Hello,

We are fitting out a packing cell for one customer and need a four-axis SCARA robot with an enclosed lift and one suction cup. It takes flat-topped parts off a belt, turns them and sets them in trays. Similar cells will follow, at 20 robots a year.

The reach is 600 mm. The heaviest part weighs 2 kg, most about 0.35 kg; a larger gripper may later bring the load on the lift to 4 kg. Parts should travel at 2 m/s at full reach, turn half a turn either way and land within 0.2 mm. The cup's lip must get down to 100 mm above the mounting face and up to 200 mm. The arm must swing 100° to each side of straight ahead.

The plinth has four M12 anchors on a 250 mm square, and two 8 mm dowels 250 mm apart on its centre line. With its plugs pulled, the base has 500 × 350 mm to stand on. The guard's roof is 900 mm above the mounting face, and the site's hoist takes 60 kg. Our cabinet holds the controller, four 200 V servo drives, 24 V and the stop circuit. Air comes at 5 bar in a 6 mm tube. The customer stocks flat 35 mm cups with a G1/8 male thread, rated 32 N.

The hall is dry, with cardboard dust. If power or air fails, neither part nor lift may drop. If the drives cut out at full speed with 2 kg, the arm must stop at its own limits undamaged. ISO 10218-1 applies, and people must be able to move every axis by hand with the drives off. A fitter must reach the drives with the robot on its plinth.

You machine, fold and weld metal in small lots. No injection moulds or press dies are to be made, and one or two fitters build each robot at the bench.

Regards

The designer's answer:

**What the cup allows**

With heavy parts, the cup sets the pace before the motors do. At a friction of 0.5, a part may accelerate sideways at 0.5 × (32 N / mass − 9.81). That is 3.1 m/s² with 2 kg, 11 with 1 kg and 41 with 0.35 kg. At 2 m/s on a 0.6 m radius, the curve alone takes 2² / 0.6 = 6.7 m/s². Light parts can go at full speed; a 2 kg part can't, whatever arm I build.

**Where the lift goes**

Raising the whole arm on a column means holding links, lift and part: about 27 kg × 9.81 = 265 N before anything accelerates. Lifting only a shaft at the arm's end leaves 4 kg and under 1 kg of shaft, about 48 N. I take the second.

One Ø20 ball screw spline shaft does both lift and roll. A screw nut raises it, and a spline nut turns it. Both motors stay on the outer link, where a roll motor at the tool would ride up and down with its cable.

The outer plate's underside is 392 mm above the mounting face. The cup's lip hangs 161 mm below it at the top of the stroke, so 150 mm of stroke gives 231 down to 81 mm.

**Splitting 600 mm**

The links are 325 and 275 mm. The inner one also houses the elbow's end stop. Between the shoulder hub (65 mm radius) and the elbow cap (82) it leaves 178 mm for the 164 mm recess of the stop's cover. Two links of 300 would leave 153.

**Shoulder and elbow**

One arc minute is 0.17 mm at 600 mm. A planetary gearbox with three minutes of play would use up the placing tolerance more than twice, so both joints get strain wave sets.

- Shoulder: 400 W, 80 to 1. 1.27 N m × 80 × 0.75 = 76 N m, held to the reducer's rated 63. I estimate the stretched arm with 2 kg at 4.3 kg m², so it reaches 225°/s in about 0.27 s. The tool then does 3.93 rad/s × 0.6 = 2.36 m/s.
- Elbow: 200 W, 50 to 1. 0.64 × 50 × 0.75 = 24 N m, against a reducer rated 25, at 360°/s.

Each joint turns on one crossed roller bearing, 55 × 120 × 15. The arm with 4 kg tilts the shoulder's with roughly 100 N m, which is 2 × 100 / 0.085 = 2.4 kN on the rollers; the static rating is 29.5 kN.

The flexsplines are clamped to 42CrMo4 hubs. On bare steel, eight M4 screws at about 6.2 kN each would slip at 8 × 6.2 kN × 0.015 m × 0.15 = 112 N m, under the shoulder's 137 N m peak. A diamond-coated shim under each flexspline, at a friction of about 0.5, raises that to 372 N m; the elbow's holds about 170.

**Driving one shaft with two nuts**

The lift's 200 W motor drives the screw nut 1 to 1 by an HTD 3M belt: 0.64 × 2π / 0.02 × 0.85 = 170 N, at 1 m/s. The roll's 100 W motor drives the spline nut through 3 and 3.33 to 1: 0.32 × 10 × 0.9 = 2.9 N m.

A loaded shaft would screw itself down if either nut were free, so both have brakes. Each nut feels 48 N × 0.02 / 2π = 0.15 N m; the brakes hold 1 N m on the lift and 3.2 on the roll.

**Stopping a dead arm**

Shoulder and elbow have no brakes, so that people can push them. At full speed the shoulder carries ½ × 4.3 × 3.93² = 33 J. The inner link's side meets a urethane pad before a steel post at 121°. I estimate 7 mm of squeeze, 9 kN, and at most 130 N m in the reducer.

The elbow carries about 14 J. A rigid stop would halt the motor's rotor through the gears in one blow. Instead, a striker meets a wedge on a sprung lever at 140.4°, which gives way for about 5° between two urethane buffers. The reducer should then see 75 N m of the 98 it may take.

**Getting cables past two solid joints**

Motor shafts and hubs fill the middle of both joints. A hollow drive would have to pass a 17.5 mm harness, and the elbow's gear set has a bore of only 16, so it would need a larger one. The harness goes overhead instead, in a conduit from the rear box to the hood, with a swivelling socket at each end. Clips hold it in the box and on the outer link. The 1.55 m between them share the twist: (120 + 140) / 1.55 = 168° a metre at worst, in torsion cable. A mast on the outer plate takes the conduit's pull off the hood.

**Holding the part**

Valve, ejector and vacuum switch sit in the rear box. The valve is open at rest, so the cup sucks on if power fails. The ejector's non-return valve keeps the vacuum if air fails. The cup turns in a rotary union, whose tube stands still.

A rough part leaks, so the ejector must run on until the part is down. With 2 kg at 1 m/s, the whole swing of 240° takes 2.9 s, and lifting and lowering 0.6 s; I allow 5 s. The 1 mm nozzle passes at most 0.94 litres of free air a second, so 4.7 litres in all. A tank that falls from 4.5 to 4 bar must hold 4.7 / 0.5 = 9.4 litres, and I take one of 10. At 4 bar the ejector need give only 85 × 32 / 71 = 38 kPa for the cup's 32 N. The tank goes with each robot and stands in the air supply beside the plinth, behind a pressure switch and a non-return valve. At 4.5 bar the switch tells the controller to set the part down. The tank stays full when the supply is shut off, so it has a hand valve that vents it before anyone pulls a tube.

**Making twenty a year**

- The base is welded: a 203 × 6 tube, a foot and a flange of S235, and folded sides of DC01. Foot and flange are ground after welding, because the weld pulls them.
- Links, housings and mounts are milled or turned from 6061. Their bearing and gear seats are bored, not cast.
- The hood is vacuum-formed ABS. In one piece it would be drawn 327 mm deep over a width of 170. Two halves, each 85 mm deep, are welded along the crest.
- Brackets and motor plates are laser-cut. Slots in the plates tighten the belts.
- Motors, reducers, bearings, nuts, belts, seals and air parts are bought.

**Building and servicing it**

Shoulder and elbow drives are built on the bench and go in whole. Then come the outer plate, the spline nut with the roll belts, the screw nut and shaft, the lift motor, harness, cone, tool and hood. The hood lifts straight off, with a loop of harness under its roof as slack. A hand reaches the shoulder motor's plugs through a window in the pedestal. The second roll belt is the awkward one: tool, lower collar, shaft and nut mount come out first.

**Check against the brief**

- Reach 600 mm: met, 325 + 275.
- 2 kg, and 4 kg on the lift: met, with 20 N on a cup for 32, and 48 N on a lift that gives 85 at half its rating.
- 2 m/s at full reach: met up to about 1.3 kg. Missed with 2 kg, where the cup allows √(3.1 × 0.6) = 1.4 m/s. The curve alone needs a cup rated 2 × (9.81 + 6.7 / 0.5) = 46 N, and speeding up needs more; would you stock one for heavy parts?
- Half a turn either way: met, ±360°.
- Within 0.2 mm: to be tested.
- Lip from 100 to 200 mm: met, 81 to 231.
- Swing of 100° each side: met, ±120°. The controller must bar the tool from a lane 323 mm wide behind the pedestal, where box and plugs are.
- Base: met, 442 × 300 mm over the sockets. The anchors fit 13.5 mm holes. Both dowel holes are round and could jam; one must become a slot.
- Guard at 900 mm: met by the hood, 727 high. The conduit arches to about 760 with the arm at rest; its sweep is to be tested.
- Drives reachable on the plinth: missed under the closed guard, met with its roof open, as the hood rises to 974 mm to pass the raised shaft. Can your roof be opened above the arm?
- 60 kg: met. I budgeted 46 kg; the pieces add up to about 51. Four M8 eyebolts, not in the model yet, sling it by the foot with the arm strapped; as they sit below the centre of mass, tipping has to be worked out.
- Cabinet, air and cup: met, once cabinet and air supply have the contactors and the tank that go with the robot. Your cabinet lists no 5 V for the encoders, so the base board needs a converter from the 24 V, for 5 × 0.6 = 3 W; the model still takes 5 V from the cabinet.
- Dust: hood and cone cover the lift's nuts and belts, but the lowered shaft stands in the open, and its round wiper doesn't fill the shaft's grooves. The hood's rim has a 0.3 mm gap and no seal. It needs one, and the wiper a lip in each groove; then fine dust is to be tested.
- Power or air failure: the lift is held. But a part flies off if the arm coasts into a stop: from 1 m/s, the cup needs 1² / (2 × 3.1) = 0.16 m to hold 2 kg, and the shoulder's pad gives about 0.03 at the tool. Can your cabinet power a controlled stop? How long a part hangs without air depends on its surface; to be tested. If air fails, the tank feeds the ejector until the controller has set the part down; that is to be tested too.
- Stop at full speed: to be tested. Both joints together carry more than the 33 or 14 J of one; how much has to be worked out. A dead arm can also coast into the barred lane and hit box or plugs. The stops must move in: at 100° of shoulder, the elbow may reach only 115°.
- Moving by hand: a button opens both brakes while 24 V is on. A loaded shaft could then fall on a hand, so two contactors go with each robot for the cabinet. At rest they short the lift and roll motors' windings; their coils are live only while the drives are on, and a drive may start only once its short has opened. How fast 4 kg sink, and how hard both axes are to push, is to be tested. The push needed at shoulder and elbow is to be tested.
- ISO 10218-1: to be assessed with the cabinet.
- Heat: the closed hood has no vents. The controller must hold the r.m.s. torque of the three motors under it to half their rating; I estimate a rise of 16 K, still to be tested.
- 20 a year without injection moulds or press dies: met. The hours for one or two fitters aren't worked out yet.

The model below doesn't show the air tank with its valves and switch, or the two contactors, as they stand outside the robot. It still needs the slot for a dowel, the eyebolts, the 5 V converter, the seal at the hood's rim, the wiper's lips and the stops moved in. Neither robot nor cell should be released before all of these are in. The model also lacks the larger cup and the opening roof, which wait for your answer.

design.py (build123d, millimetres) builds the pieces and their assembly, and ends with product, the parts list, where each made piece names the folder of its shop programs. Its other words: bodies: what moves as one, the first standing still; joins: how the copies of a body hold; joints: a tree, each at 0 in the pose drawn; holds_by: the pair that keeps a setting, or hand, or load; stops: copies that meet at the end of a range; couples: gears, screws, belts and cables; cables: drawn only; order: each copy with the way it comes from, and how far; show: about six seconds of the product at work; stands: false if it is held, hung or bolted down; mounted: what a wall, door or bench holds; bends: pressed aside as the other moves; in_place: wound, tied or threaded where it sits; yearly: how many are made in a year; spec: the ratings, loads, sizes and flows of such a product; drives: what moves each axis; tools: tool points with their payload; unit: two parts of one bought reducer or screw. Part 1 of 5:

FILE: design.py
"""Four-axis SCARA robot, 600 mm reach, with an enclosed lift and one suction cup."""

import functools
import math
from collections import namedtuple
from types import SimpleNamespace

from build123d import *


UP, DOWN = (Align.CENTER, Align.CENTER, Align.MIN), (Align.CENTER, Align.CENTER, Align.MAX)
G18 = 9.73  # pipe thread G1/8, ISO 228
PITCH = {3: 0.5, 4: 0.7, 5: 0.8, 6: 1, 8: 1.25, G18: 0.907}
TAP_DRILL = {3: 2.5, 4: 3.3, 5: 4.2, 6: 5, 8: 6.8, G18: 8.8}
CLEAR = {3: 3.4, 4: 4.5, 5: 5.5, 6: 6.6, 8: 9}
SINK_D = 9  # the countersink for M4, ISO 10642
CLINCH_HOLE = {4: 5.4, 5: 6.4}
# A set of like holes: "drill", "tap" or "ream", from the face at z, down (way -1) or up; sink is a counterbore (diameter, depth)
Holes = namedtuple("Holes", "kind d points z depth way through sink", defaults=(-1, False, None))


def polar(radius, angle, centre=(0, 0)):
    return centre[0] + radius * math.cos(math.radians(angle)), centre[1] + radius * math.sin(math.radians(angle))


def circle_of(radius, count, start=0, centre=(0, 0)):
    return [polar(radius, start + 360 * k / count, centre) for k in range(count)]


def grid_of(dx, dy, centre=(0, 0)):
    return [(centre[0] + sx * dx / 2, centre[1] + sy * dy / 2) for sx, sy in ((1, 1), (-1, 1), (-1, -1), (1, -1))]


def both_sides(half):
    """An outline that is symmetric about x, from its corners on the +y side."""
    return [*half, *((x, -y, *rest) for x, y, *rest in half[::-1])]


def centre_distance(teeth, first, second):
    """Between two pulleys with those teeth, in a belt of so many."""
    r1, r2, c = first * BELT_PITCH / math.tau, second * BELT_PITCH / math.tau, teeth * BELT_PITCH / 3
    for _ in range(30):
        a = math.asin((r1 - r2) / c)
        c = (teeth * BELT_PITCH - r1 * (math.pi + 2 * a) - r2 * (math.pi - 2 * a)) / (2 * math.cos(a))
    return c


# ---------------------------------------------------------------- axes and pose
L1, L2 = 325, 275  # shoulder to elbow, elbow to tool
LINK_Z = 350  # floor to the inner link's underside
LINK_T, ELBOW_GAP = 36, 6
BASE_TURN, SHOULDER_ANGLE, ELBOW_ANGLE = -17, 49, -48
SHOULDER_RANGE, ELBOW_RANGE, STROKE, ROLL_RANGE = 120, 140, 150, 360
OVERRUN = 1  # of the lift, before a buffer meets
TOOL = (L2, 0)
LEAD_IN = 0.5  # the chamfer on milled seats and edges

# ---------------------------------------------------------------- pedestal and rear box
FOOT_T = 11.5  # ground flat from plate of 12 once the base is welded
FOOT_OUTLINE = both_sides([(150, 150, 20), (-150, 150, 20), (-190, 110, 20), (-276, 110, 10)])
FOOT_WINDOW, ANCHOR_SQUARE, ANCHOR_D = 180, 250, 13.5  # four M12 anchors
EYE_GRID = (160, 260)  # four M8 for eyebolts: the robot is slung from them, with its arm folded and strapped to the pedestal
TUBE_D, TUBE_WALL = 203, 6
RING_T, RING_GAP = 14, 4
FLANGE_TOP = LINK_Z - RING_GAP - RING_T
TUBE_TOP = FLANGE_TOP - 0.5  # the top ring stands on the flange alone, which is ground after welding
WINDOW_D, WINDOW_Z = 110, 150  # a hand reaches the shoulder motor's plugs through it from the box
TRIM_T, TRIM_LEG = 1.5, 6  # the rubber strip on its edge
FLANGE_D, FLANGE_T, FLANGE_BORE, RING_PCD = 190.6, 14, 140, 165
BOX_BACK, BOX_TOP, LID_T = -266, 228, 3
SHEET, BEND_R = 2, 2
BEND = SHEET + BEND_R
SIDE_L, SIDE_H, SIDE_LEG, SIDE_FLANGE_END, RELIEF = 243.8, BOX_TOP - LID_T - FOOT_T, 18, 190, 2
SIDE_MID = FOOT_T + SIDE_H / 2
SIDE_NUT_Z = 11.5
LID_SCREW_X, PANEL_SCREW_Y = (30, 105, 170), (-75, 75)  # along the box's side
LID_GAP, LID_END, SOCKET_AT, SOCKET_HOLE = 1.5, -32, (-183, 0), 40.5
CLAMP_DROP, LID_BRACKET_X, LID_BRACKET_ARM, LID_BRACKET_TIP, LID_BRACKET_FOOT = 55, (-63, -33), 20, 8, 16  # a bracket under the lid holds the harness on the socket's axis, clear of its nut
MOTOR_SOCKET_AT, SIGNAL_SOCKET_AT, RELEASE_AT, AIR_INLET = (-25, 175), (58, 185), (66, 130), (28, 118)  # across and up the panel
MOTOR_SOCKET, MOTOR_SOCKET_CUT, MOTOR_SOCKET_GRID, MOTOR_SOCKET_FLANGE = (96, 29, 26), (74, 24), (86, 17.5), 4  # rectangular connector of size 16 A, EN 175301-801
SIGNAL_HOLE, RELEASE_HOLE, UNION_HOLE = 20.2, 16.2, 14.2
SADDLE_T, SADDLE_R, SADDLE_FOOT, SADDLE_TOP, SADDLE_LID_T = 3, 3, BOX_TOP - LID_T, 326, 8
SADDLE_LINE = both_sides([(-76.3, 70), (-110, 70), (-134, 24)])  # its outer face
SADDLE_SCREWS, SADDLE_DOWELS = both_sides([(-104, 50)]), both_sides([(-114, 33)])
STOP_BASE, STOP_H, STOP_EDGE_R = 8, 33, 1.5  # the inner link's side meets the stop a degree past its range
# A pad of urethane, 95 Shore A, before a steel post: 33 J, at full speed with 2 kg, squeeze it by 7 mm with 9 kN, and load the reducer with 130 N m at most
STOP_POST = [(-131, 0, 6), *both_sides([(-138, 14, 2), (-145, 3, 2)])]
STOP_PAD = [STOP_POST[0], *both_sides([STOP_POST[1][:2], (-133, 24, 2), (-127, 24, 2), (-117, 4, 2)])]
STOP_LINE = both_sides([SADDLE_LINE[0], (*SADDLE_LINE[1], SADDLE_R + SADDLE_T), STOP_POST[2]])  # the base's sides follow the saddle's, and run on under the post
VALVE_AT, EJECTOR_AT, BATTERY_AT, BASE_BOARD_AT = (-170, -15), (-222, -62), (-146, 50), (-205, 50)
EARTH_POINTS, OUTER_EARTH_AT = [(-142, -76 + 14 * k) for k in range(4)], (-160, 118)  # a screw for each earth lead, and one outside for the site's own
LID_STUD_AT, PANEL_STUD_AT, STUD_FLANGE_T, TERMINAL_T, LOCK_WASHER_T = (-236, -55), (-50, 105), 1, 0.8, 0.6  # lid and panel have an earth stud each
VALVE_HOLES, EJECTOR_HOLES, BATTERY_HOLES = [(-17.5, 9), (17.5, 9)], [(-30, 0), (30, 0)], [(0, -25), (0, 25)]
BOARD_T, BOARD_SIZE, BOARD_R, BOARD_GRID, BOARD_HOLE, BOARD_LIFT = 1.6, (84, 56), 2, (76, 48), 3.2, 8

# ---------------------------------------------------------------- shoulder and elbow drives
# In a drive's own frame z = 0 is the circular spline's seat, and the motor stands toward +z
SHOULDER_SET = SimpleNamespace(size=25, ratio=80, od=85, w=10, pcd=75, bolt=4, teeth_d=63.5, boss=40, boss_t=5.3, bore=20, boss_pcd=30, depth=21.8,
                               seat=6, register=95, room=66, adapter=120, adapter_pcd=105, spline_screw=20, cup_screw=16)
ELBOW_SET = SimpleNamespace(size=20, ratio=50, od=70, w=7.5, pcd=62, bolt=3, teeth_d=50.8, boss=32, boss_t=4.3, bore=16, boss_pcd=24, depth=21.3,
                            seat=4.5, register=84, room=54, adapter=110, adapter_pcd=96, spline_screw=16, cup_screw=12)
CROSS_ID, CROSS_OD, CROSS_W, CROSS_PITCH, CROSS_INNER_PCD, CROSS_OUTER_PCD, CROSS_SINK = 55, 120, 15, 85, 65, 105, 5.4
CROSS_Z = -34  # the crossed roller bearing's seat
CROSS_END = CROSS_Z - CROSS_W
MOUTH_Z, CROSS_RELIEF = CROSS_END - 1, 92
SEAL_ID, SEAL_OD, SEAL_W, SEAL_Z = 50, 72, 8, -32
HUB_STEP, HUB_FACE, HUB_SPIGOT = 76, CROSS_END - 3, 3.5
HUB_RELIEF = 0.7  # only the flexspline's boss bears on the hub; round it the hub stands back, so that the cup's closed end is free to flex
SEAL_LEAD_L, SEAL_LEAD_W, SEAL_LEAD_R = 2.6, 1.2, 1  # the hub's rounded lead-in for the lip seal, DIN 3760
HUB_FLANGE_D, HUB_FLANGE_T, HUB_PILOT_D, HUB_PILOT_H = 130, 10, 40, 4
FIT, WIDE_FIT = 0.02, 0.06  # off a spigot that centres, and off one that is over 100 across
MOTOR_Z, WAVE_HUB_D, WAVE_HUB_L = 30.5, 25, 15
REGISTER_L = 5  # the motor's adapter centres so deep in the housing, in a bore that is cut with the circular spline's seat
CLAMP_T, SPACER_L, WASHER_D, WASHER_T = 2, 12, 19, 2.5
CORD, CORD_GROOVE, MOTOR_CORD, MOTOR_GROOVE = 2, (2.7, 1.5), 1.5, (2, 1.1)  # O-rings, and their steps: width and depth
SHIM = 0.15  # a friction shim under each flexspline: with it, eight screws of class 12.9 carry 380 and 170 N m; on bare steel they would slip at 110 and 50
HOUSING_D, HOUSING_NECK, HOUSING_PCD = 140, 112, 126
HOUSING_WAYS = (0, 60, 120, 160, 200, 240, 300)  # of the outer plate's screws; the mast stands between the rear pair
SHOULDER_Z = MOUTH_Z - RING_GAP  # the shoulder drive's zero, from the inner link's underside
# AC servo motors: frame, length and the brake's share of it, flange, spigot, bolt circle, shaft and its length
MOTOR_400 = SimpleNamespace(frame=60, length=99, brake=0, flange=7, spigot=50, pcd=70, hole=5.5, shaft=14, reach=30)
MOTOR_200 = SimpleNamespace(frame=60, length=80, brake=0, flange=7, spigot=50, pcd=70, hole=5.5, shaft=14, reach=30)
MOTOR_100 = SimpleNamespace(frame=40, length=122, brake=30, flange=7, spigot=30, pcd=46, hole=4.5, shaft=8, reach=25)
SPIGOT_H, SHAFT_SHOULDER, CAP_L, PLUG_OUT = 3, 3.5, 22, 7
KEY, KEY_FLOOR, KEYWAY_TOP = 5, 4, 9.3  # parallel key DIN 6885

# ---------------------------------------------------------------- inner link
SHOULDER_R, ELBOW_R, EDGE_R, ELBOW_EDGE_R = TUBE_D / 2, 82, 12, 5
TAPER = math.degrees(math.asin((SHOULDER_R - ELBOW_R) / L1))
RUN_OUT, RUN_OUT_R, RUN_OUT_TURN = 52, 150, 24  # where the big edge radius leaves the sides, before the elbow
LINK_PCD, HUB_RECESS, HUB_HOLLOW = 110, 8, 90
FLOOR_T, ELBOW_RECESS = 7, 144
ELBOW_Z = FLOOR_T - HUB_FACE  # the elbow drive's zero, from the inner link's underside
COVER_AT, COVER_SIZE, COVER_R, COVER_DEPTH = (156, 0), (164, 150), 12, 4.5
POCKET_AT, POCKET_SIZE, POCKET_R, LINK_SKIN = (145, 0), (118, 124), 10.5, 6
COVER_SCREWS = both_sides([(COVER_AT[0] + x, 67) for x in (-74, 0, 74)])
CAP_H, CAP_EDGE_R, CAP_SKIN, CAP_HOLLOW, CAP_PCD = 21, 10, 4, 114, 133
CAP_GROOVE, CAP_GROOVE_DEPTH = (108, 122), 1.5
WEDGE_X, WEDGE_W, WEDGE_SLANT, WEDGE_H, WEDGE_R, WEDGE_EDGE_R = (131, 162), 94, 42, 21.5, 2, 1.5
WEDGE = both_sides([(WEDGE_X[1], WEDGE_W / 2 - (WEDGE_X[1] - WEDGE_X[0]) * math.tan(math.radians(WEDGE_SLANT)), WEDGE_R), (WEDGE_X[0], WEDGE_W / 2, WEDGE_R)])
# The wedge stands on a lever inside the link, and gives way ahead of the hood between two buffers of urethane, 85 Shore A. With the motor off, the 14 J of full speed
# with 2 kg squeeze one by 11 mm with 2.7 kN: the elbow stands at 145 degrees, and its reducer has borne 75 N m at most, of the 98 that it may
PIVOT_AT, PIVOT_D, PIVOT_SEAT, PIVOT_PLAY, SWING = (220, 0), 8, 11, 0.1, 12
LEVER_SIZE, LEVER_EYE_T, LEVER_PLAY, EYE_ROOM_AT, EYE_ROOM = (110, 24, 18), 8, 0.2, (210, 0), (50, 36)  # wedge and lever have that play to the link's skin
LEVER_Z = LINK_T - LINK_SKIN - LEVER_PLAY - LEVER_SIZE[2]
EYE_ROOM_Z = LEVER_Z + LEVER_EYE_T + LEVER_PLAY
STEM_AT, STEM_SIZE, STEM_R, STEM_SUNK, STEM_PLAY, STEM_SCREW_PITCH = (146, 0), (22, 14), 4, 8, 0.05, 11  # the wedge's stem is let into the lever
STEM_L = LINK_SKIN + 2 * LEVER_PLAY + STEM_SUNK
STEM_WINDOW_X, STEM_WINDOW_R = (134, 160), 3.5  # the stem meets the ends of this window in the skin at the elbow's 146.4 degrees, before hood or cone touch anything
ELBOW_BUFFER_X, ELBOW_BUFFER, ELBOW_BUFFER_Z, ELBOW_BUFFER_PRELOAD = 158, (40, 18), 11, 0.5
ELBOW_BUFFER_L = (POCKET_SIZE[1] - LEVER_SIZE[1]) / 2 + ELBOW_BUFFER_PRELOAD
PLUG_D, PLUG_H = 11, 5

# ---------------------------------------------------------------- outer link and hood
HOOD_R, HOOD_WALL, PLATE_EDGE, PLATE_EDGE_R, RIM_GAP = 85, 3, 8, 2, 0.3  # the hood stands on its blocks, with its rim just clear of the plate
HOOD_TOP, HOOD_FALL, HOOD_WAIST = 335, 63, 110  # the roof is highest over the elbow and falls by so much to the tool's axis
LEDGE_X, LEDGE_Z, LEDGE_SLOPE, LEDGE_W, LEDGE_H = 70, 269, 14, 6, 9
SHOULDER, CROWN, NOSE_LEAN = 44, 2, 5
CAMBER_R = 300  # across the roof, so that each half leaves its forming tool
ENTRY_Z, PAD_Z, PAD_X, PAD_RAMP = 249, (202, 276), -80.5, 30  # the flat for the conduit's socket
MAST_SIZE, MAST_TOP, MAST_SCREW_Y = (12, 30), 220, 8  # a bar on the outer plate takes the conduit's pull and holds the hood's tail
MAST_X, TAIL_SCREW_Z = PAD_X + HOOD_WALL + SHEET + MAST_SIZE[0] / 2, MAST_TOP - 8
SOCKET_PLATE_W, SOCKET_PLATE_Z = 50, (205, 274)
PLATE_T, LIP_R = 14, 79.5  # the hood has 2.5 of play all round the lip
PLATE_POCKETS, PLATE_POCKET_R, PLATE_FLOOR = [((109, 0), (66, 68)), ((199, -5), (58, 60))], 10.5, 5
BLOCK_SIZE, BLOCK_HOLE_R, BLOCK_GLUE = (20, 12, 14), 75.5, 0.15
BLOCK_PLACES = [((x, 0), side) for side in (90, -90) for x in (62, 122, 245)] + [((L2 - 0.6, 0), side) for side in (35, -35)]  # from where, and which way
STRIKER_X, STRIKER_D, STRIKER_H = 168, 13, 5
STRIKER_PROUD, STRIKER_L, STRIKER_SCREWS = 3, 32, [(0, -7), (0, -18)]  # one under each side stands so far out of plate and hood, and meets the wedge at 140.4 degrees
STRIKER_Y = HOOD_R + STRIKER_PROUD - STRIKER_D / 2
AIR_HOLE_AT = (L2, 65)
BRACKET_Y, BRACKET_X, BRACKET_H, BRACKET_FOOT_X, BRACKET_FOOT, BRACKET_NECK = 60, (-40, 50), 226, (-15, 45), 19, 16
BRACKET_SCREWS, ARM_BOARD_AT, CLIP_AT, ARM_EARTH_AT = [(-3, 73), (33, 73)], (5, 160), (30, 212), (-20, 195)

# ---------------------------------------------------------------- lift and roll
SHAFT_D, LEAD, SHAFT_END, SHAFT_TIP, SPLINE_TURN = 20, 20, -99, 3.5, 105  # the tip stands above the upper collar
NUT_D, NUT_RING_D, NUT_RING_L, NUT_FLANGE_D, NUT_FLANGE_T, NUT_RING_PCD, NUT_PCD, NUT_PROUD = 43.5, 56, 15, 72, 6, 64, 31, {"spline": 5, "screw": 2}
SPLINE_SEAT, SPLINE_NUT_L, SCREW_SEAT, SCREW_NUT_L, NUT_RECESS = 9, 63, 65, 48, NUT_FLANGE_D + 1
MOUNT_SIZE, MOUNT_TUNNEL, MOUNT_R, MOUNT_GRID = (76, 116), 86, 8, (54, 101)
MOUNT_H = SCREW_SEAT - PLATE_T
MOUNT_SLOT = (7, 5.02)  # one dowel places the mount by a reamed hole; the other only clocks it, in this slot that points at the first
BELT_PITCH, BELT_W, BELT_BACK, BELT_LAND = 3, 9, 0.8, 0.38  # HTD 3M
BELT_TOOTH = [(0.4, 1.12), (0.82, 0.65), (0.92, 0)]  # half a tooth: along the belt, and depth
GROOVE_R, GROOVE_DEPTH, GROOVE_TIP_R = 0.91, 1.28, 0.28  # a pulley's groove for HTD 3M, ISO 13050
PULLEY_W, PULLEY_RIM, PULLEY_HUB_L, ROLL_WEB, LIFT_WEB = 13, 1.2, 7.5, 4, 8
LIFT_TEETH, LIFT_BELT = 50, 158
ROLL_TEETH, SECOND_TEETH, SECOND_BELT = 80, 24, 106
MOTOR_TEETH, FIRST_TEETH, FIRST_BELT = 16, 48, 67
ROLL_Z, FIRST_Z, LIFT_Z = SPLINE_SEAT + NUT_FLANGE_T + NUT_PROUD["spline"], 37, 75  # the pulleys' undersides
LIFT_HUB_H = LIFT_Z - (SCREW_SEAT + NUT_FLANGE_T + NUT_PROUD["screw"])
LIFT_AT = (L2 - centre_distance(LIFT_BELT, LIFT_TEETH, LIFT_TEETH), 0)
IDLER_AT = (L2 - centre_distance(SECOND_BELT, ROLL_TEETH, SECOND_TEETH), 0)
ROLL_MOTOR_WAY = -107
ROLL_MOTOR_AT = polar(centre_distance(FIRST_BELT, FIRST_TEETH, MOTOR_TEETH), ROLL_MOTOR_WAY, IDLER_AT)
MOTOR_PLATE_T, LIFT_POST, ROLL_POST, HANGER, SLOT_TRAVEL = 5, 75, 45, 15, 3
LIFT_PLATE_Z, ROLL_PLATE_Z = PLATE_T + LIFT_POST, PLATE_T + ROLL_POST
BRAKE_PLATE_T, NUT_PLATE = 4.8, (42, 4, 22)  # the second: across, corner radius and bore of the plate that the roll motor's screws go into
BRAKE_PLATE_Z = LIFT_PLATE_Z - HANGER - BRAKE_PLATE_T
LIFT_PLATE = both_sides([(33, 56, 5), (-33, 56, 5), (-44, 30, 5)])
BRAKE_PLATE = both_sides([(30, 18, 8), (8, 43, 6), (-8, 43, 6), (-44, 8, 6)])
ROLL_PLATE = [(229, 46, 5), (146, 46, 5), (146, -36, 5), (158, -75, 5), (229, -75, 5)]
LIFT_POSTS, ROLL_POSTS, HANGERS = grid_of(42, 92), [(157, 36), (218, 36), (218, -48), (157, -22)], [(0, 35), (-36, 0), (0, -35)]
BRAKE_D, BRAKE_L, BRAKE_PCD, BRAKE_HUB, BRAKE_HUB_L, BRAKE_DISC, ARMATURE = 56, 25, 48, 22, 11.5, 4, 3
IDLER_D, IDLER_SEAT, IDLER_HEAD, IDLER_END, IDLER_FLAT = 10, 10.005, (13, 2), 12, 0.5  # k5 in the bearings
Circlip = namedtuple("Circlip", "d t groove slot back lug hole gap grams")  # DIN 471
CLIP_10, CLIP_20, CLIP_35 = Circlip(10, 1, 9.6, 1.1, 1.8, 3.3, 1.5, 2.4, 0.3), Circlip(20, 1.2, 19, 1.3, 2.6, 4, 2, 3.6, 1.3), Circlip(35, 1.5, 33, 1.6, 3.9, 5.6, 2.5, 5, 4)
BALL_OD, BALL_W, BALL_SEAT = 22, 6, 21.99  # bearing 6900, in a seat M7
CARTRIDGE_D, CARTRIDGE_L, CARTRIDGE_FLANGE, CARTRIDGE_PCD = 30, 31, (46, 5), 38
# The buffers are urethane, 90 Shore A: 10.5 J, at full speed with 2 kg, squeeze one by 4.5 mm with 5 kN, which the circlip behind its collar takes
COLLAR_D, COLLAR_W, BUFFER_D, BUFFER_T = 30, 9, 28, 10
THRUST_D, THRUST_T = 35, 1  # the upper buffer meets the turning pulley with a hardened washer
DOG_D, DOG_L, DOG_SCREW_L = 3.5, 1.25, 6  # each collar's set screw has a dog point, which stands in a hole of the shaft

# ---------------------------------------------------------------- cone, tool and conduit
CONE_FLANGE, CONE_TOP_D, CONE_END_D, CONE_L, CONE_TURN, CONE_PCD = (98, 11), 70, 37, 83, -45, 83
CONE_BORE, CONE_WEB, CONE_ROOM, WIPER = 33, (-56, -52), 46, (28, 5)
NOTCH_W, NOTCH_H, TUBE_CLIP_Z, TUBE_CLIP_STEM = 6, 20, -73, 4
STUD_D, STUD_L = 7, 9  # the tool stud's neck: 200 N across the cup's lip bend it with 370 MPa
SHANK_D, SHANK_L, SHANK_FLAT, STUD_HEAD = 10, 16, (5.2, 1), (16, 12)  # the shank stands on the floor of an H7 bore in the shaft's end, and a set screw bears in its flat
SWIVEL_SEALS, SWIVEL_GROOVE, SWIVEL_CORD, SWIVEL_CHANNEL, SWIVEL_RECESS = (-6.5, -17.5), (6.5, 2), 1.5, (7.5, 4), (18, 2.1)  # the holder is a rotary union on the stud
GLIDE_T, GLIDE_W = 0.45, 1.9  # a PTFE ring over each O-ring, which is squeezed by 13 %: the two drag 20 N mm at most, which the tube's loop holds back at a radius of 25 or more
UNDERCUT_D, UNDERCUT_W, UNDERCUT_RAMP = 11.4, 5, 1.5  # the port opens into it, so that its edge doesn't touch the seal that passes
HOLDER_D, HOLDER_L, HOLDER_GAP, PORT_Z, PORT_FACE, PORT_SPOT, PORT_TURN, PASSAGE = 22, 32, 1, -12, 9.5, 16, 50, (3.5, 22)  # the gap is between holder and nipple
CUP_D, CUP_NECK, CUP_WAIST, CUP_H, NIPPLE, NIPPLE_THREAD = 35, (22, 8), 14.5, 16, (17, 5), 6
HOLDER_Z = SHAFT_END - STUD_L
COLLAR_Z = LIFT_Z - LIFT_HUB_H + LIFT_WEB + OVERRUN + STROKE + THRUST_T + BUFFER_T, CONE_WEB[0] - OVERRUN - BUFFER_T - COLLAR_W
SHAFT_TOP = COLLAR_Z[0] + COLLAR_W + SHAFT_TIP
AIR_D, FITTING_L = 6, 19
HOSE_D, SOCKET_D, SOCKET_L, SOCKET_LIP, SOCKET_FLANGE, SOCKET_BORE = 38, 46, 33, (49, 3), (50, 3), 30
RIB_D, RIB_PITCH = 3.5, 7
GROMMET_T, GROMMET_BORE = 4, 22
# The harness is of torsion cable. It is clamped in the box and on the outer link and lies free between them, where 1.55 m share the twist:
# 80 degrees a metre with the shoulder at its end, and 170 if all of the elbow's turn were added
BUNDLE_D, CORES = 17.5, {"tube": (AIR_D, 0), "roll": (6, 63), "lift": (6, 126), "elbow": (6, 189), "signal": (8, 272), "earth": (3, 321.5)}  # each core's diameter and place in the bundle
# A rubber-lined P-clip, one size under the bundle: bore, the band's width and thickness, the rubber under it, and from its axis to the screw
P_CLIP_D, P_CLIP_W, P_CLIP_T, P_CLIP_LINER, P_CLIP_EAR = 16, 12, 0.8, 1.5, 14.5
P_CLIP_Z, P_CLIP_LEGS = P_CLIP_D / 2 + P_CLIP_LINER + P_CLIP_T, 2 * P_CLIP_T + 0.2
SOCKET_THREAD, SOCKET_RELIEF, SOCKET_SPIGOT, SOCKET_FLOOR, SOCKET_SCREW_Z = 40, (37.6, 2.5), 12, 6, 22  # M40 x 1.5
JOURNAL_D, JOURNAL_L, JOURNAL_PLAY = CLIP_35.d, SOCKET_SPIGOT + 4.5, 0.1  # each socket swivels in a greased bush, behind a circlip

# ---------------------------------------------------------------- holes
def shifted(points, by, turn=0):
    return [polar(math.hypot(x, y), turn + math.degrees(math.atan2(y, x)), by) for x, y in points]


FOOT_HOLES = [
    Holes("ream", 8, [(125, 0), (-125, 0)], FOOT_T, FOOT_T, through=True),
    Holes("tap", 3, shifted(VALVE_HOLES, VALVE_AT, -90) + grid_of(*BOARD_GRID, BASE_BOARD_AT), FOOT_T, FOOT_T, through=True),
    Holes("tap", 4, shifted(EJECTOR_HOLES, EJECTOR_AT) + shifted(BATTERY_HOLES, BATTERY_AT), FOOT_T, FOOT_T, through=True),
    Holes("tap", 5, [*EARTH_POINTS, OUTER_EARTH_AT], FOOT_T, FOOT_T, through=True),
]
EYE_HOLES = Holes("tap", 8, grid_of(*EYE_GRID), FOOT_T, FOOT_T, through=True)
RING_SCREWS = Holes("drill", CLEAR[8], circle_of(RING_PCD / 2, 8, 22.5), MOUTH_Z, RING_T, 1, True, (14, 8.5))
RING_DOWEL = Holes("ream", 6, [(RING_PCD / 2, 0)], MOUTH_Z + RING_T, 8.5)
FLANGE_HOLES = [Holes("tap", 8, RING_SCREWS.points, FLANGE_T, FLANGE_T, through=True), Holes("drill", 6, RING_DOWEL.points, FLANGE_T, 8)]  # the second is reamed for a dowel
SADDLE_HOLES = [Holes(kind, 8, points, SADDLE_LID_T, SADDLE_LID_T, through=True) for kind, points in (("tap", SADDLE_SCREWS), ("ream", SADDLE_DOWELS))]
STOP_HOLES = [Holes("drill", CLEAR[8], SADDLE_SCREWS, STOP_BASE, STOP_BASE, through=True), Holes("ream", 8, SADDLE_DOWELS, STOP_BASE, STOP_BASE, through=True)]
CROSS_SCREWS = Holes("tap", 5, circle_of(CROSS_OUTER_PCD / 2, 8), CROSS_Z, 12, 1)
INNER_RING_POINTS = circle_of(CROSS_INNER_PCD / 2, 8)
HUB_SCREWS = Holes("drill", CLEAR[5], INNER_RING_POINTS, HUB_FACE - HUB_FLANGE_T, CROSS_END - HUB_FACE + HUB_FLANGE_T, 1, True, (10, 5.5))
HUB_LINK_HOLES = [Holes("tap", 6, circle_of(LINK_PCD / 2, 8, 22.5), HUB_SCREWS.z, HUB_FLANGE_T, 1, True), Holes("ream", 6, [(LINK_PCD / 2, 0)], HUB_SCREWS.z, 6.5, 1)]
ELBOW_HUB_HOLES = Holes("drill", CLEAR[5], INNER_RING_POINTS, HUB_FACE, CROSS_END - HUB_FACE, 1, True)
MOTOR_SCREWS = Holes("tap", 5, circle_of(MOTOR_200.pcd / 2, 4, 45), MOTOR_Z, 10.3)
for unit in (SHOULDER_SET, ELBOW_SET):
    unit.rim = unit.seat + REGISTER_L
    unit.spline_holes = Holes("tap", unit.bolt, circle_of(unit.pcd / 2, 12), 0, unit.spline_screw - unit.w + 1.5)
    unit.cup_holes = Holes("tap", unit.bolt, circle_of(unit.boss_pcd / 2, 8), -unit.depth - SHIM, unit.cup_screw - unit.boss_t - CLAMP_T + 1.5)
    unit.adapter_taps = Holes("tap", 5, circle_of(unit.adapter_pcd / 2, 6, 30), unit.rim, 12)
    unit.adapter_holes = Holes("drill", CLEAR[5], unit.adapter_taps.points, MOTOR_Z, MOTOR_Z - unit.rim, through=True)
PLATE_SEAT = LINK_T + ELBOW_GAP - ELBOW_Z  # the outer plate's underside, in the elbow drive's frame
HOUSING_HOLES = [Holes("tap", 5, [polar(HOUSING_PCD / 2, a) for a in HOUSING_WAYS], PLATE_SEAT, 12.3), Holes("ream", 5, [polar(HOUSING_PCD / 2, -90)], PLATE_SEAT, 8)]
LINK_SCREWS = Holes("drill", CLEAR[6], HUB_LINK_HOLES[0].points, LINK_T, LINK_T - HUB_RECESS, -1, True, (PLUG_D, 12.5))
LINK_DOWEL = Holes("ream", 6, HUB_LINK_HOLES[1].points, HUB_RECESS, 10, 1)
FLOOR_SCREWS = Holes("drill", CLEAR[5], shifted(INNER_RING_POINTS, (L1, 0)), 0, FLOOR_T, 1, True)
CAP_SCREWS = Holes("drill", CLEAR[4], circle_of(CAP_PCD / 2, 3), -CAP_H, CAP_H, 1, True, (8, 7.5))
CAP_TAPS = Holes("tap", 4, shifted(CAP_SCREWS.points, (L1, 0)), 0, FLOOR_T, 1, True)
COVER_TAPS = Holes("tap", 4, COVER_SCREWS, COVER_DEPTH, 9.5, 1)
PIVOT_HOLE = Holes("ream", PIVOT_D, [PIVOT_AT], EYE_ROOM_Z, PIVOT_SEAT, 1)
WEDGE_SCREWS = [(STEM_AT[0] + way * STEM_SCREW_PITCH / 2, 0) for way in (-1, 1)]
WEDGE_TAPS = Holes("tap", 6, WEDGE_SCREWS, -STEM_L, 17, 1)
LEVER_HOLES = [Holes("drill", CLEAR[6], WEDGE_SCREWS, LEVER_SIZE[2] - STEM_SUNK, LEVER_SIZE[2] - STEM_SUNK, through=True), Holes("drill", PIVOT_D + PIVOT_PLAY, [PIVOT_AT], LEVER_EYE_T, LEVER_EYE_T, through=True)]
PLATE_SCREWS = Holes("drill", CLEAR[5], HOUSING_HOLES[0].points, PLATE_T, PLATE_T, through=True)
HOOD_SCREWS = Holes("drill", CLEAR[4], [polar(BLOCK_HOLE_R, way, start) for start, way in BLOCK_PLACES], 0, PLATE_T, 1, True, (8, 4.5))
MAST_SCREWS = Holes("drill", CLEAR[5], both_sides([(MAST_X, MAST_SCREW_Y)]), 0, PLATE_T, 1, True, (10, 5.5))
MAST_TAPS = Holes("tap", 5, MAST_SCREWS.points, PLATE_T, 13, 1)
TAIL_SCREWS = [(MAST_SCREW_Y, TAIL_SCREW_Z), (-MAST_SCREW_Y, TAIL_SCREW_Z)]  # across and up
PLATE_DOWEL = Holes("ream", 5, HOUSING_HOLES[1].points, 0, 8.5, 1)
SPLINE_TAPS = Holes("tap", 4, circle_of(NUT_RING_PCD / 2, 6, 30, TOOL), SPLINE_SEAT, SPLINE_SEAT, through=True)
CONE_SCREWS = Holes("drill", CLEAR[4], circle_of(CONE_PCD / 2, 3), 0, CONE_FLANGE[1], through=True)
MOUNT_SCREWS = Holes("drill", CLEAR[5], grid_of(*MOUNT_GRID), MOUNT_H, MOUNT_H, -1, True, (10, 21))
MOUNT_DOWELS = both_sides([(0, MOUNT_GRID[1] / 2)])
MOUNT_DOWEL_HOLE = Holes("ream", 5, MOUNT_DOWELS[:1], 0, 8.5, 1)
MOUNT_TAPS = Holes("tap", 4, circle_of(NUT_RING_PCD / 2, 6, 30), MOUNT_H, NUT_RING_L, through=True)
PLATE_HOLES = [
    PLATE_SCREWS, SPLINE_TAPS,
    Holes("ream", 5, shifted(MOUNT_DOWELS, TOOL), PLATE_T, 8),
    Holes("tap", 4, shifted(CONE_SCREWS.points, TOOL, CONE_TURN), PLATE_T, PLATE_T, through=True),
    Holes("tap", 5, shifted(MOUNT_SCREWS.points, TOOL) + BRACKET_SCREWS, PLATE_T, PLATE_T, through=True),
    Holes("tap", 6, shifted(LIFT_POSTS, LIFT_AT) + ROLL_POSTS, PLATE_T, PLATE_T, through=True),
    Holes("tap", 4, both_sides(shifted(STRIKER_SCREWS, (STRIKER_X, STRIKER_Y))), PLATE_T, PLATE_T, through=True),
    Holes("drill", CLEAR[6], [AIR_HOLE_AT], PLATE_T, PLATE_T, through=True),
]
PLATE_MOUTHS = [(h.sink[0], h.points) for h in (HOOD_SCREWS, MAST_SCREWS)] + [(h.d, h.points) for h in PLATE_HOLES if h.kind == "tap"]  # chamfered on the underside, where a hand meets them
PULLEY_SCREWS = circle_of(NUT_PCD / 2, 6)
LIFT_PLATE_TAPS = [Holes("tap", 5, MOTOR_SCREWS.points, MOTOR_PLATE_T, MOTOR_PLATE_T, through=True), Holes("tap", 4, HANGERS, MOTOR_PLATE_T, MOTOR_PLATE_T, through=True)]
BRAKE_TAPS = Holes("tap", 3, circle_of(BRAKE_PCD / 2, 3, 60), BRAKE_PLATE_T, BRAKE_PLATE_T, through=True)
CARTRIDGE_SCREWS = Holes("drill", CLEAR[4], circle_of(CARTRIDGE_PCD / 2, 3, -30), MOTOR_PLATE_T + CARTRIDGE_FLANGE[1], CARTRIDGE_FLANGE[1], through=True)
ROLL_PLATE_TAPS = Holes("tap", 4, shifted(CARTRIDGE_SCREWS.points, IDLER_AT), MOTOR_PLATE_T, MOTOR_PLATE_T, through=True)
ROLL_MOTOR_SCREWS = circle_of(MOTOR_100.pcd / 2, 4, 45)
NUT_PLATE_TAPS = Holes("tap", 4, ROLL_MOTOR_SCREWS, MOTOR_PLATE_T, MOTOR_PLATE_T, through=True)
BLOCK_TAP = Holes("tap", 4, [(0, 0)], BLOCK_SIZE[2], BLOCK_SIZE[2], through=True)


# ---------------------------------------------------------------- features that many pieces share
def sink(*patterns):
    """Cuts sets of holes into the part that is being built. Blind threads and fits are drilled on a little further."""
    for h in patterns:
        core = {"tap": (TAP_DRILL.get(h.d), 2 * PITCH.get(h.d, 0)), "ream": (h.d - 0.2, 1)}.get(h.kind)
        steps = [(h.d, h.depth), *([h.sink] if h.sink else []), *([(core[0], h.depth + core[1])] if core and not h.through else [])]
        with Locations(*[Location((x, y, h.z), (180 * (h.way > 0), 0, 0)) for x, y in h.points]):
            for d, depth in steps:
                Cylinder(d / 2, depth, align=DOWN, mode=Mode.SUBTRACT)


def lead_in(d, centre, z, way=-1):
    """Chamfers the mouth of a bore that goes in from the face at z, down or up."""
    with Locations(Location((*centre, z), (180 * (way > 0), 0, 0))):
        Cone(d / 2 - LEAD_IN, d / 2 + LEAD_IN, 2 * LEAD_IN, align=DOWN, mode=Mode.SUBTRACT)


def outline(corners):
    """A flat shape from its corners (x, y) or (x, y, size): a size above 0 is a radius, one below 0 a chamfer."""
    with BuildSketch() as flat:
        with BuildLine():
            Polyline(*[c[:2] for c in corners], close=True)
        make_face()
        for x, y, size in (c for c in corners if len(c) > 2):
            corner = flat.vertices().sort_by_distance((x, y, 0))[0]
            fillet(corner, size) if size > 0 else chamfer(corner, -size)
    return flat.sketch


def widened(shape, by):
    with BuildSketch() as flat:
        add(shape)
        offset(amount=by)
    return flat.sketch


def turned(profile):
    """The solid of a half section (radius, z) about z."""
    with BuildPart() as part:
        revolve(Plane.XZ * outline(profile), Axis.Z)
    return part.part


def raised(shape, z, height, mode=Mode.ADD):
    extrude(Pos(0, 0, z) * shape, height, dir=(0, 0, 1), mode=mode)


def hexagon(across):
    return outline(circle_of(across / math.sqrt(3), 6))


def flange(width, leg):
    """A bend and its leg: it leaves the flat at x = 0 toward +x, rises to z = leg, and is so wide along y about 0."""
    with BuildPart() as bent:
        with BuildSketch(Plane.XZ):
            with Locations((0, BEND)):
                Circle(BEND)
                Circle(BEND_R, mode=Mode.SUBTRACT)
            Rectangle(BEND, BEND, align=Align.MIN, mode=Mode.INTERSECT)
            with Locations((BEND_R, BEND)):
                Rectangle(SHEET, leg - BEND, align=Align.MIN)
        extrude(amount=width / 2, both=True)
    return bent.part


def section(outer, inner, z):
    """A plain ring's half section, with its edges broken."""
    return [(inner / 2, z[0], -0.3), (outer / 2, z[0], -0.3), (outer / 2, z[1], -0.3), (inner / 2, z[1], -0.3)]


# ---------------------------------------------------------------- base
def foot_flat():
    with BuildSketch() as flat:
        add(outline(FOOT_OUTLINE))
        Circle(FOOT_WINDOW / 2, mode=Mode.SUBTRACT)
        with Locations(*grid_of(ANCHOR_SQUARE, ANCHOR_SQUARE)):
            Circle(ANCHOR_D / 2, mode=Mode.SUBTRACT)
    return flat.sketch


def make_foot_plate():
    with BuildPart() as foot:
        raised(foot_flat(), 0, FOOT_T)
        chamfer(foot.edges().group_by(Axis.Z)[-1], LEAD_IN)
        sink(*FOOT_HOLES, EYE_HOLES)
    return foot.part


TUBE_PROFILE = [(TUBE_D / 2 - TUBE_WALL, FOOT_T), (TUBE_D / 2, FOOT_T), (TUBE_D / 2, TUBE_TOP, -LEAD_IN), (TUBE_D / 2 - TUBE_WALL, TUBE_TOP)]


def make_pedestal_tube():
    with BuildPart() as tube:
        add(turned(TUBE_PROFILE))
        with BuildSketch(Plane.YZ):
            with Locations((0, WINDOW_Z)):
                Circle(WINDOW_D / 2)
        extrude(amount=-TUBE_D, mode=Mode.SUBTRACT)
    return tube.part


FLANGE_PROFILE = [(FLANGE_BORE / 2, 0), (FLANGE_D / 2, 0), (FLANGE_D / 2, FLANGE_T), (FLANGE_BORE / 2, FLANGE_T, -LEAD_IN)]


def make_pedestal_flange():
    with BuildPart() as ring:
        add(turned(FLANGE_PROFILE))
        sink(*FLANGE_HOLES)
    return ring.part


def side_web():
    """The flat face of the box's side: it ends at the bends, and a relief slot parts each long flange from the rest."""
    edge, flat_edge = SIDE_H / 2, SIDE_H / 2 - BEND
    return both_sides([(SIDE_L, edge), (SIDE_FLANGE_END + RELIEF, edge), (SIDE_FLANGE_END + RELIEF, flat_edge - 1.5), (SIDE_FLANGE_END, flat_edge - 1.5), (SIDE_FLANGE_END, flat_edge), (BEND, flat_edge)])


def make_box_side():
    start, half = BEND + RELIEF, SIDE_H / 2 - BEND
    with BuildPart() as side:
        raised(outline(side_web()), 0, SHEET)
        with Locations(*[Location(((start + SIDE_FLANGE_END) / 2, way * half, 0), (0, 0, way * 90)) for way in (1, -1)]):
            add(flange(SIDE_FLANGE_END - start, SIDE_LEG))
        with Locations(Location((BEND, 0, 0), (0, 0, 180))):
            add(flange(2 * (half - RELIEF), SIDE_LEG))
        with Locations(*[Location((x, 0, SIDE_NUT_Z), (90, 0, 0)) for x in LID_SCREW_X]):  # for clinch nuts above, and plug welds below
            Cylinder(CLINCH_HOLE[4] / 2, 2 * SIDE_H, mode=Mode.SUBTRACT)
        with Locations(*[Location((0, y, SIDE_NUT_Z), (0, 90, 0)) for y in PANEL_SCREW_Y]):
            Cylinder(CLINCH_HOLE[4] / 2, 3 * SHEET, mode=Mode.SUBTRACT)
    return side.part


NUT_Y = TUBE_D / 2 - SIDE_NUT_Z
LID_SCREWS = [(BOX_BACK + SHEET + x, way * NUT_Y) for way in (-1, 1) for x in LID_SCREW_X]
PANEL_SCREWS = [(way * NUT_Y, SIDE_MID + y) for way in (-1, 1) for y in PANEL_SCREW_Y]
MOTOR_SOCKET_SCREWS = grid_of(*MOTOR_SOCKET_GRID, MOTOR_SOCKET_AT)


def saddle_outside():
    """The saddle's outer face, with its legs drawn on into the pedestal."""
    return outline([(*p, SADDLE_R + SADDLE_T) if 0 < k < 5 else (0, p[1]) for k, p in enumerate(SADDLE_LINE)])


def lid_flat():
    """It is notched round the saddle, and lifts straight off."""
    with BuildSketch() as flat:
        add(outline(both_sides([(LID_END, TUBE_D / 2), (BOX_BACK, TUBE_D / 2, 2)])))
        Circle(TUBE_D / 2 + LID_GAP, mode=Mode.SUBTRACT)
        add(widened(saddle_outside(), LID_GAP), mode=Mode.SUBTRACT)
        with Locations(SOCKET_AT):
            Circle(SOCKET_HOLE / 2, mode=Mode.SUBTRACT)
        with Locations(*LID_SCREWS):
            Circle(CLEAR[4] / 2, mode=Mode.SUBTRACT)
    return flat.sketch


def make_box_lid():
    with BuildPart() as lid:
        raised(lid_flat(), 0, LID_T)
        with Locations(*[(x, y, LID_T) for x, y in LID_SCREWS]):
            CounterSinkHole(CLEAR[4] / 2, SINK_D / 2, counter_sink_angle=90)
    return lid.part


def panel_flat():
    with BuildSketch() as flat:
        with Locations((0, SIDE_MID)):
            RectangleRounded(TUBE_D, SIDE_H - 0.6, 1)
        with Locations(MOTOR_SOCKET_AT):
            RectangleRounded(*MOTOR_SOCKET_CUT, 2, mode=Mode.SUBTRACT)
        for d, points in ((SIGNAL_HOLE, [SIGNAL_SOCKET_AT]), (RELEASE_HOLE, [RELEASE_AT]), (UNION_HOLE, [AIR_INLET]), (CLEAR[4], PANEL_SCREWS), (CLEAR[3], MOTOR_SOCKET_SCREWS)):
            with Locations(*points):
                Circle(d / 2, mode=Mode.SUBTRACT)
    return flat.sketch


def make_connector_panel():
    with BuildPart() as panel:
        raised(panel_flat(), 0, SHEET)
    return panel.part


def saddle_plan():
    """What the saddle covers, with the pedestal's round taken out."""
    with BuildSketch() as flat:
        add(outline([(*p, SADDLE_R + SADDLE_T) if 0 < k < 5 else p for k, p in enumerate(SADDLE_LINE)]))
        Circle(TUBE_D / 2 + 1, mode=Mode.SUBTRACT)
    return flat.sketch


def make_saddle():
    with BuildPart() as saddle:
        with BuildSketch() as wall:
            add(saddle_outside())
            offset(wall.sketch, -SADDLE_T, mode=Mode.SUBTRACT)
            with Locations((SADDLE_LINE[0][0], 0)):
                Rectangle(TUBE_D, TUBE_D, align=(Align.MIN, Align.CENTER), mode=Mode.SUBTRACT)
        extrude(amount=SADDLE_TOP - SADDLE_FOOT, dir=(0, 0, 1))
    return saddle.part


def make_saddle_top():
    with BuildPart() as top:
        raised(saddle_plan(), 0, SADDLE_LID_T)
        sink(*SADDLE_HOLES)
    return top.part


def stop_plan():
    with BuildSketch() as flat:
        add(outline(STOP_LINE))
        Circle(TUBE_D / 2 + 1, mode=Mode.SUBTRACT)
    return flat.sketch


def make_shoulder_stop():
    with BuildPart() as stop:
        raised(stop_plan(), 0, STOP_BASE)
        raised(outline(STOP_POST), STOP_BASE, STOP_H - STOP_BASE)
        fillet(stop.edges().group_by(Axis.Z)[-1], STOP_EDGE_R)
        sink(*STOP_HOLES)
    return stop.part


def make_shoulder_pad():
    with BuildPart() as pad:
        raised(outline(STOP_PAD), 0, STOP_H - STOP_BASE)
        fillet(pad.edges().group_by(Axis.Z)[-1], STOP_EDGE_R)
    return pad.part


BUSH_PROFILE = [
    (JOURNAL_D / 2, -SOCKET_SPIGOT, -0.3), (SOCKET_THREAD / 2, -SOCKET_SPIGOT, -1), (SOCKET_THREAD / 2, -SOCKET_RELIEF[1]), (SOCKET_RELIEF[0] / 2, -SOCKET_RELIEF[1]),
    (SOCKET_RELIEF[0] / 2, 0), (SOCKET_FLANGE[0] / 2, 0, -0.3), (SOCKET_FLANGE[0] / 2, SOCKET_FLANGE[1], -0.3), (JOURNAL_D / 2, SOCKET_FLANGE[1], -0.5)]
JOURNAL_R, JOURNAL_GROOVE = (JOURNAL_D - JOURNAL_PLAY) / 2, (-SOCKET_SPIGOT - JOURNAL_PLAY - CLIP_35.slot, -SOCKET_SPIGOT - JOURNAL_PLAY)
SOCKET_PROFILE = [
    (SOCKET_BORE / 2, -JOURNAL_L, -1), (JOURNAL_R, -JOURNAL_L, -0.5), (JOURNAL_R, JOURNAL_GROOVE[0]), *[(CLIP_35.groove / 2, z) for z in JOURNAL_GROOVE], (JOURNAL_R, JOURNAL_GROOVE[1]),
    (JOURNAL_R, SOCKET_FLANGE[1]), (SOCKET_D / 2, SOCKET_FLANGE[1], -0.3), (SOCKET_D / 2, SOCKET_L - SOCKET_LIP[1]), (SOCKET_LIP[0] / 2, SOCKET_L - SOCKET_LIP[1]),
    (SOCKET_LIP[0] / 2, SOCKET_L, 1.5), (HOSE_D / 2, SOCKET_L, -0.8), (HOSE_D / 2, SOCKET_FLOOR), (SOCKET_BORE / 2, SOCKET_FLOOR, -0.5)]


def make_socket_bush():
    return turned(BUSH_PROFILE)

def make_conduit_socket():
    with BuildPart() as socket:
        add(turned(SOCKET_PROFILE))
        with Locations(Location((0, 0, SOCKET_SCREW_Z), (0, 90, 0))):  # M4: the conduit's plain cuff is glued in, and this screw pins it
            Cylinder(4 / 2, SOCKET_D, align=UP, mode=Mode.SUBTRACT)
    return socket.part


def grommet_flat():
    with BuildSketch() as flat:
        Circle(HOSE_D / 2 + 0.3)
        Circle(GROMMET_BORE / 2, mode=Mode.SUBTRACT)
    return flat.sketch


def make_harness_grommet():
    """It turns with its socket round the harness, and keeps it off the metal. The knife cut through which the harness is laid in isn't drawn"""
    with BuildPart() as grommet:
        raised(grommet_flat(), 0, GROMMET_T)
    return grommet.part


LID_BRACKET_NUT = (-P_CLIP_EAR, -CLAMP_DROP)


def lid_bracket_web():
    """The bracket as it lies flat: x along the base from the socket's axis, y up from the lid's underside."""
    (back, front), top, bottom = LID_BRACKET_X, LID_BRACKET_ARM / 2 - CLAMP_DROP, -LID_BRACKET_ARM / 2 - CLAMP_DROP
    return [(back, -BEND), (back, bottom, LID_BRACKET_ARM), (LID_BRACKET_TIP, bottom, 3), (LID_BRACKET_TIP, top, 3), (front, top, 10), (front, -BEND)]


def make_lid_bracket():
    with BuildPart() as bracket:
        raised(outline(lid_bracket_web()), -SHEET, SHEET)
        with Locations(Location((sum(LID_BRACKET_X) / 2, -BEND, 0), (180, 0, -90))):
            add(flange(LID_BRACKET_X[1] - LID_BRACKET_X[0], LID_BRACKET_FOOT))
        with Locations(LID_BRACKET_NUT):
            Hole(CLINCH_HOLE[5] / 2)
    return bracket.part


def make_board():
    with BuildPart() as board:
        with BuildSketch():
            RectangleRounded(*BOARD_SIZE, BOARD_R)
            with Locations(*grid_of(*BOARD_GRID)):
                Circle(BOARD_HOLE / 2, mode=Mode.SUBTRACT)
        extrude(amount=BOARD_T)
    return board.part


def make_base_board():
    return make_board()


def make_arm_board():
    return make_board()


# ---------------------------------------------------------------- shoulder and elbow drives
def housing_bore(unit):
    """From the motor's side to the mouth: adapter's register, circular spline's seat, room for the cup, seal, relief, bearing."""
    return [(unit.register / 2, unit.rim, -0.5), (unit.register / 2, unit.seat), (unit.od / 2, unit.seat, -0.5), (unit.od / 2, 0), (unit.room / 2, 0, -0.5), (unit.room / 2, SEAL_Z + SEAL_W),
            (SEAL_OD / 2, SEAL_Z + SEAL_W), (SEAL_OD / 2, SEAL_Z, -0.8), (CROSS_RELIEF / 2, SEAL_Z), (CROSS_RELIEF / 2, CROSS_Z, -0.3), (CROSS_OD / 2, CROSS_Z), (CROSS_OD / 2, MOUTH_Z, -0.8)]


RING_PROFILE = [*housing_bore(SHOULDER_SET), (TUBE_D / 2, MOUTH_Z, -1), (TUBE_D / 2, MOUTH_Z + RING_T, -0.8), (FLANGE_BORE / 2 - 0.05, MOUTH_Z + RING_T), (FLANGE_BORE / 2 - 0.05, -24, -1),
                (SHOULDER_SET.adapter / 2, -24, 3), (SHOULDER_SET.adapter / 2, SHOULDER_SET.rim, -0.5)]
HOUSING_PROFILE = [*housing_bore(ELBOW_SET), (HOUSING_D / 2, MOUTH_Z, -1), (HOUSING_D / 2, PLATE_SEAT, -0.5), (HOUSING_NECK / 2 - WIDE_FIT, PLATE_SEAT), (HOUSING_NECK / 2 - WIDE_FIT, ELBOW_SET.rim, -1)]


def make_top_ring():
    with BuildPart() as ring:
        add(turned(RING_PROFILE))
        sink(RING_SCREWS, RING_DOWEL, CROSS_SCREWS, SHOULDER_SET.spline_holes, SHOULDER_SET.adapter_taps)
    return ring.part


def make_elbow_housing():
    with BuildPart() as housing:
        add(turned(HOUSING_PROFILE))
        sink(CROSS_SCREWS, ELBOW_SET.spline_holes, ELBOW_SET.adapter_taps, *HOUSING_HOLES)
    return housing.part


def hub_nose(unit):
    """From the face that bears on the inner ring: its pilot, the seal's land, and the seat and spigot for the flexspline."""
    top, pilot, spigot = -unit.depth - SHIM, (CROSS_ID - FIT) / 2, (unit.bore - FIT) / 2
    relief = top - HUB_RELIEF
    return [(pilot, CROSS_END), (pilot, CROSS_Z - 0.5, -0.8), (SEAL_ID / 2, CROSS_Z - 0.5), (SEAL_ID / 2, relief - SEAL_LEAD_L), (SEAL_ID / 2 - SEAL_LEAD_W, relief, SEAL_LEAD_R),
            (unit.boss / 2, relief), (unit.boss / 2, top), (spigot, top), (spigot, HUB_SPIGOT - unit.depth, -0.5), (0, HUB_SPIGOT - unit.depth)]


SHOULDER_HUB_PROFILE = [(0, HUB_SCREWS.z), (HUB_FLANGE_D / 2 - WIDE_FIT, HUB_SCREWS.z, -0.8), (HUB_FLANGE_D / 2 - WIDE_FIT, HUB_FACE, -0.5), (HUB_STEP / 2, HUB_FACE), (HUB_STEP / 2, CROSS_END, -0.3), *hub_nose(SHOULDER_SET)]
ELBOW_HUB_PROFILE = [(0, HUB_FACE - HUB_PILOT_H), (HUB_PILOT_D / 2 - FIT, HUB_FACE - HUB_PILOT_H, -0.8), (HUB_PILOT_D / 2 - FIT, HUB_FACE), (HUB_STEP / 2, HUB_FACE, -0.3), (HUB_STEP / 2, CROSS_END, -0.3), *hub_nose(ELBOW_SET)]


def make_shoulder_hub():
    with BuildPart() as hub:
        add(turned(SHOULDER_HUB_PROFILE))
        sink(HUB_SCREWS, *HUB_LINK_HOLES, SHOULDER_SET.cup_holes)
    return hub.part


def make_elbow_hub():
    with BuildPart() as hub:
        add(turned(ELBOW_HUB_PROFILE))
        sink(ELBOW_HUB_HOLES, ELBOW_SET.cup_holes)
    return hub.part


def adapter_profile(unit):
    """It centres in the housing's register, clear of the circular spline, and takes the motor's spigot; an O-ring lies in a step at each mouth."""
    room, cord, spigot = unit.w + unit.bolt + 1.5, unit.od / 2 + CORD_GROOVE[0], MOTOR_200.spigot / 2
    pilot, end, bore = (unit.register - FIT) / 2, unit.seat + 0.1, unit.od / 2 + 0.2
    return [(cord, end), (pilot, end, -0.5), (pilot, unit.rim), (unit.adapter / 2, unit.rim, -0.5), (unit.adapter / 2, MOTOR_Z, -1), (spigot + MOTOR_GROOVE[0], MOTOR_Z), (spigot + MOTOR_GROOVE[0], MOTOR_Z - MOTOR_GROOVE[1]),
            (spigot, MOTOR_Z - MOTOR_GROOVE[1], -0.3), (spigot, room, -0.5), (bore, room), (bore, unit.seat + CORD_GROOVE[1]), (cord, unit.seat + CORD_GROOVE[1])]


def motor_adapter(unit):
    with BuildPart() as adapter:
        add(turned(adapter_profile(unit)))
        sink(unit.adapter_holes, MOTOR_SCREWS)
    return adapter.part


def make_shoulder_adapter():
    return motor_adapter(SHOULDER_SET)


def make_elbow_adapter():
    return motor_adapter(ELBOW_SET)


def clamp_flat(unit):
    with BuildSketch() as flat:
        Circle(unit.boss / 2)
        Circle(unit.bore / 2 + 0.2, mode=Mode.SUBTRACT)
        with Locations(*unit.cup_holes.points):
            Circle(CLEAR[unit.bolt] / 2, mode=Mode.SUBTRACT)
    return flat.sketch


def make_shoulder_clamp_ring():
    with BuildPart() as ring:
        raised(clamp_flat(SHOULDER_SET), 0, CLAMP_T)
    return ring.part


def make_elbow_clamp_ring():
    with BuildPart() as ring:
        raised(clamp_flat(ELBOW_SET), 0, CLAMP_T)
    return ring.part


SPACER_PROFILE = section(WAVE_HUB_D, MOTOR_200.shaft + 0.1, (0, SPACER_L))
WASHER_PROFILE = section(WASHER_D, CLEAR[5], (0, WASHER_T))


def make_shaft_spacer():
    with BuildPart() as spacer:
        add(turned(SPACER_PROFILE))
        keyed_bore(MOTOR_200.shaft)
    return spacer.part


def make_end_washer():
    return turned(WASHER_PROFILE)


# ---------------------------------------------------------------- inner link
def link_plan(flared=False):
    """The link's outline; flared, the line that the big edge radius follows, which swings out clear of the elbow."""
    normal = 90 - TAPER
    start, end = polar(SHOULDER_R, normal), polar(ELBOW_R, normal, (L1, 0))
    leave = polar(-RUN_OUT, -TAPER, end)
    pivot = polar(RUN_OUT_R, normal, leave)
    swing = [polar(-RUN_OUT_R, normal + RUN_OUT_TURN * share, pivot) for share in (0.5, 1)]
    beyond = polar(2 * ELBOW_R, RUN_OUT_TURN - TAPER, swing[1])
    other = lambda p: (p[0], -p[1])
    with BuildSketch() as flat:
        with BuildLine():
            ThreePointArc(start, (-SHOULDER_R, 0), other(start))
            for side in (tuple, other):
                Line(side(start), side(leave if flared else end))
                if flared:
                    ThreePointArc(side(leave), *map(side, swing))
                    Line(side(swing[1]), side(beyond))
            Line(beyond, other(beyond)) if flared else ThreePointArc(end, (L1 + ELBOW_R, 0), other(end))
        make_face()
    return flat.sketch


def stem_window():
    """Its ends lie along the sides of the stem, when the lever has swung right over."""
    swing = math.radians(SWING)
    return outline(both_sides([(x, (PIVOT_AT[0] - x) * math.tan(swing) + STEM_SIZE[1] / 2 / math.cos(swing), STEM_WINDOW_R) for x in STEM_WINDOW_X[::-1]]))
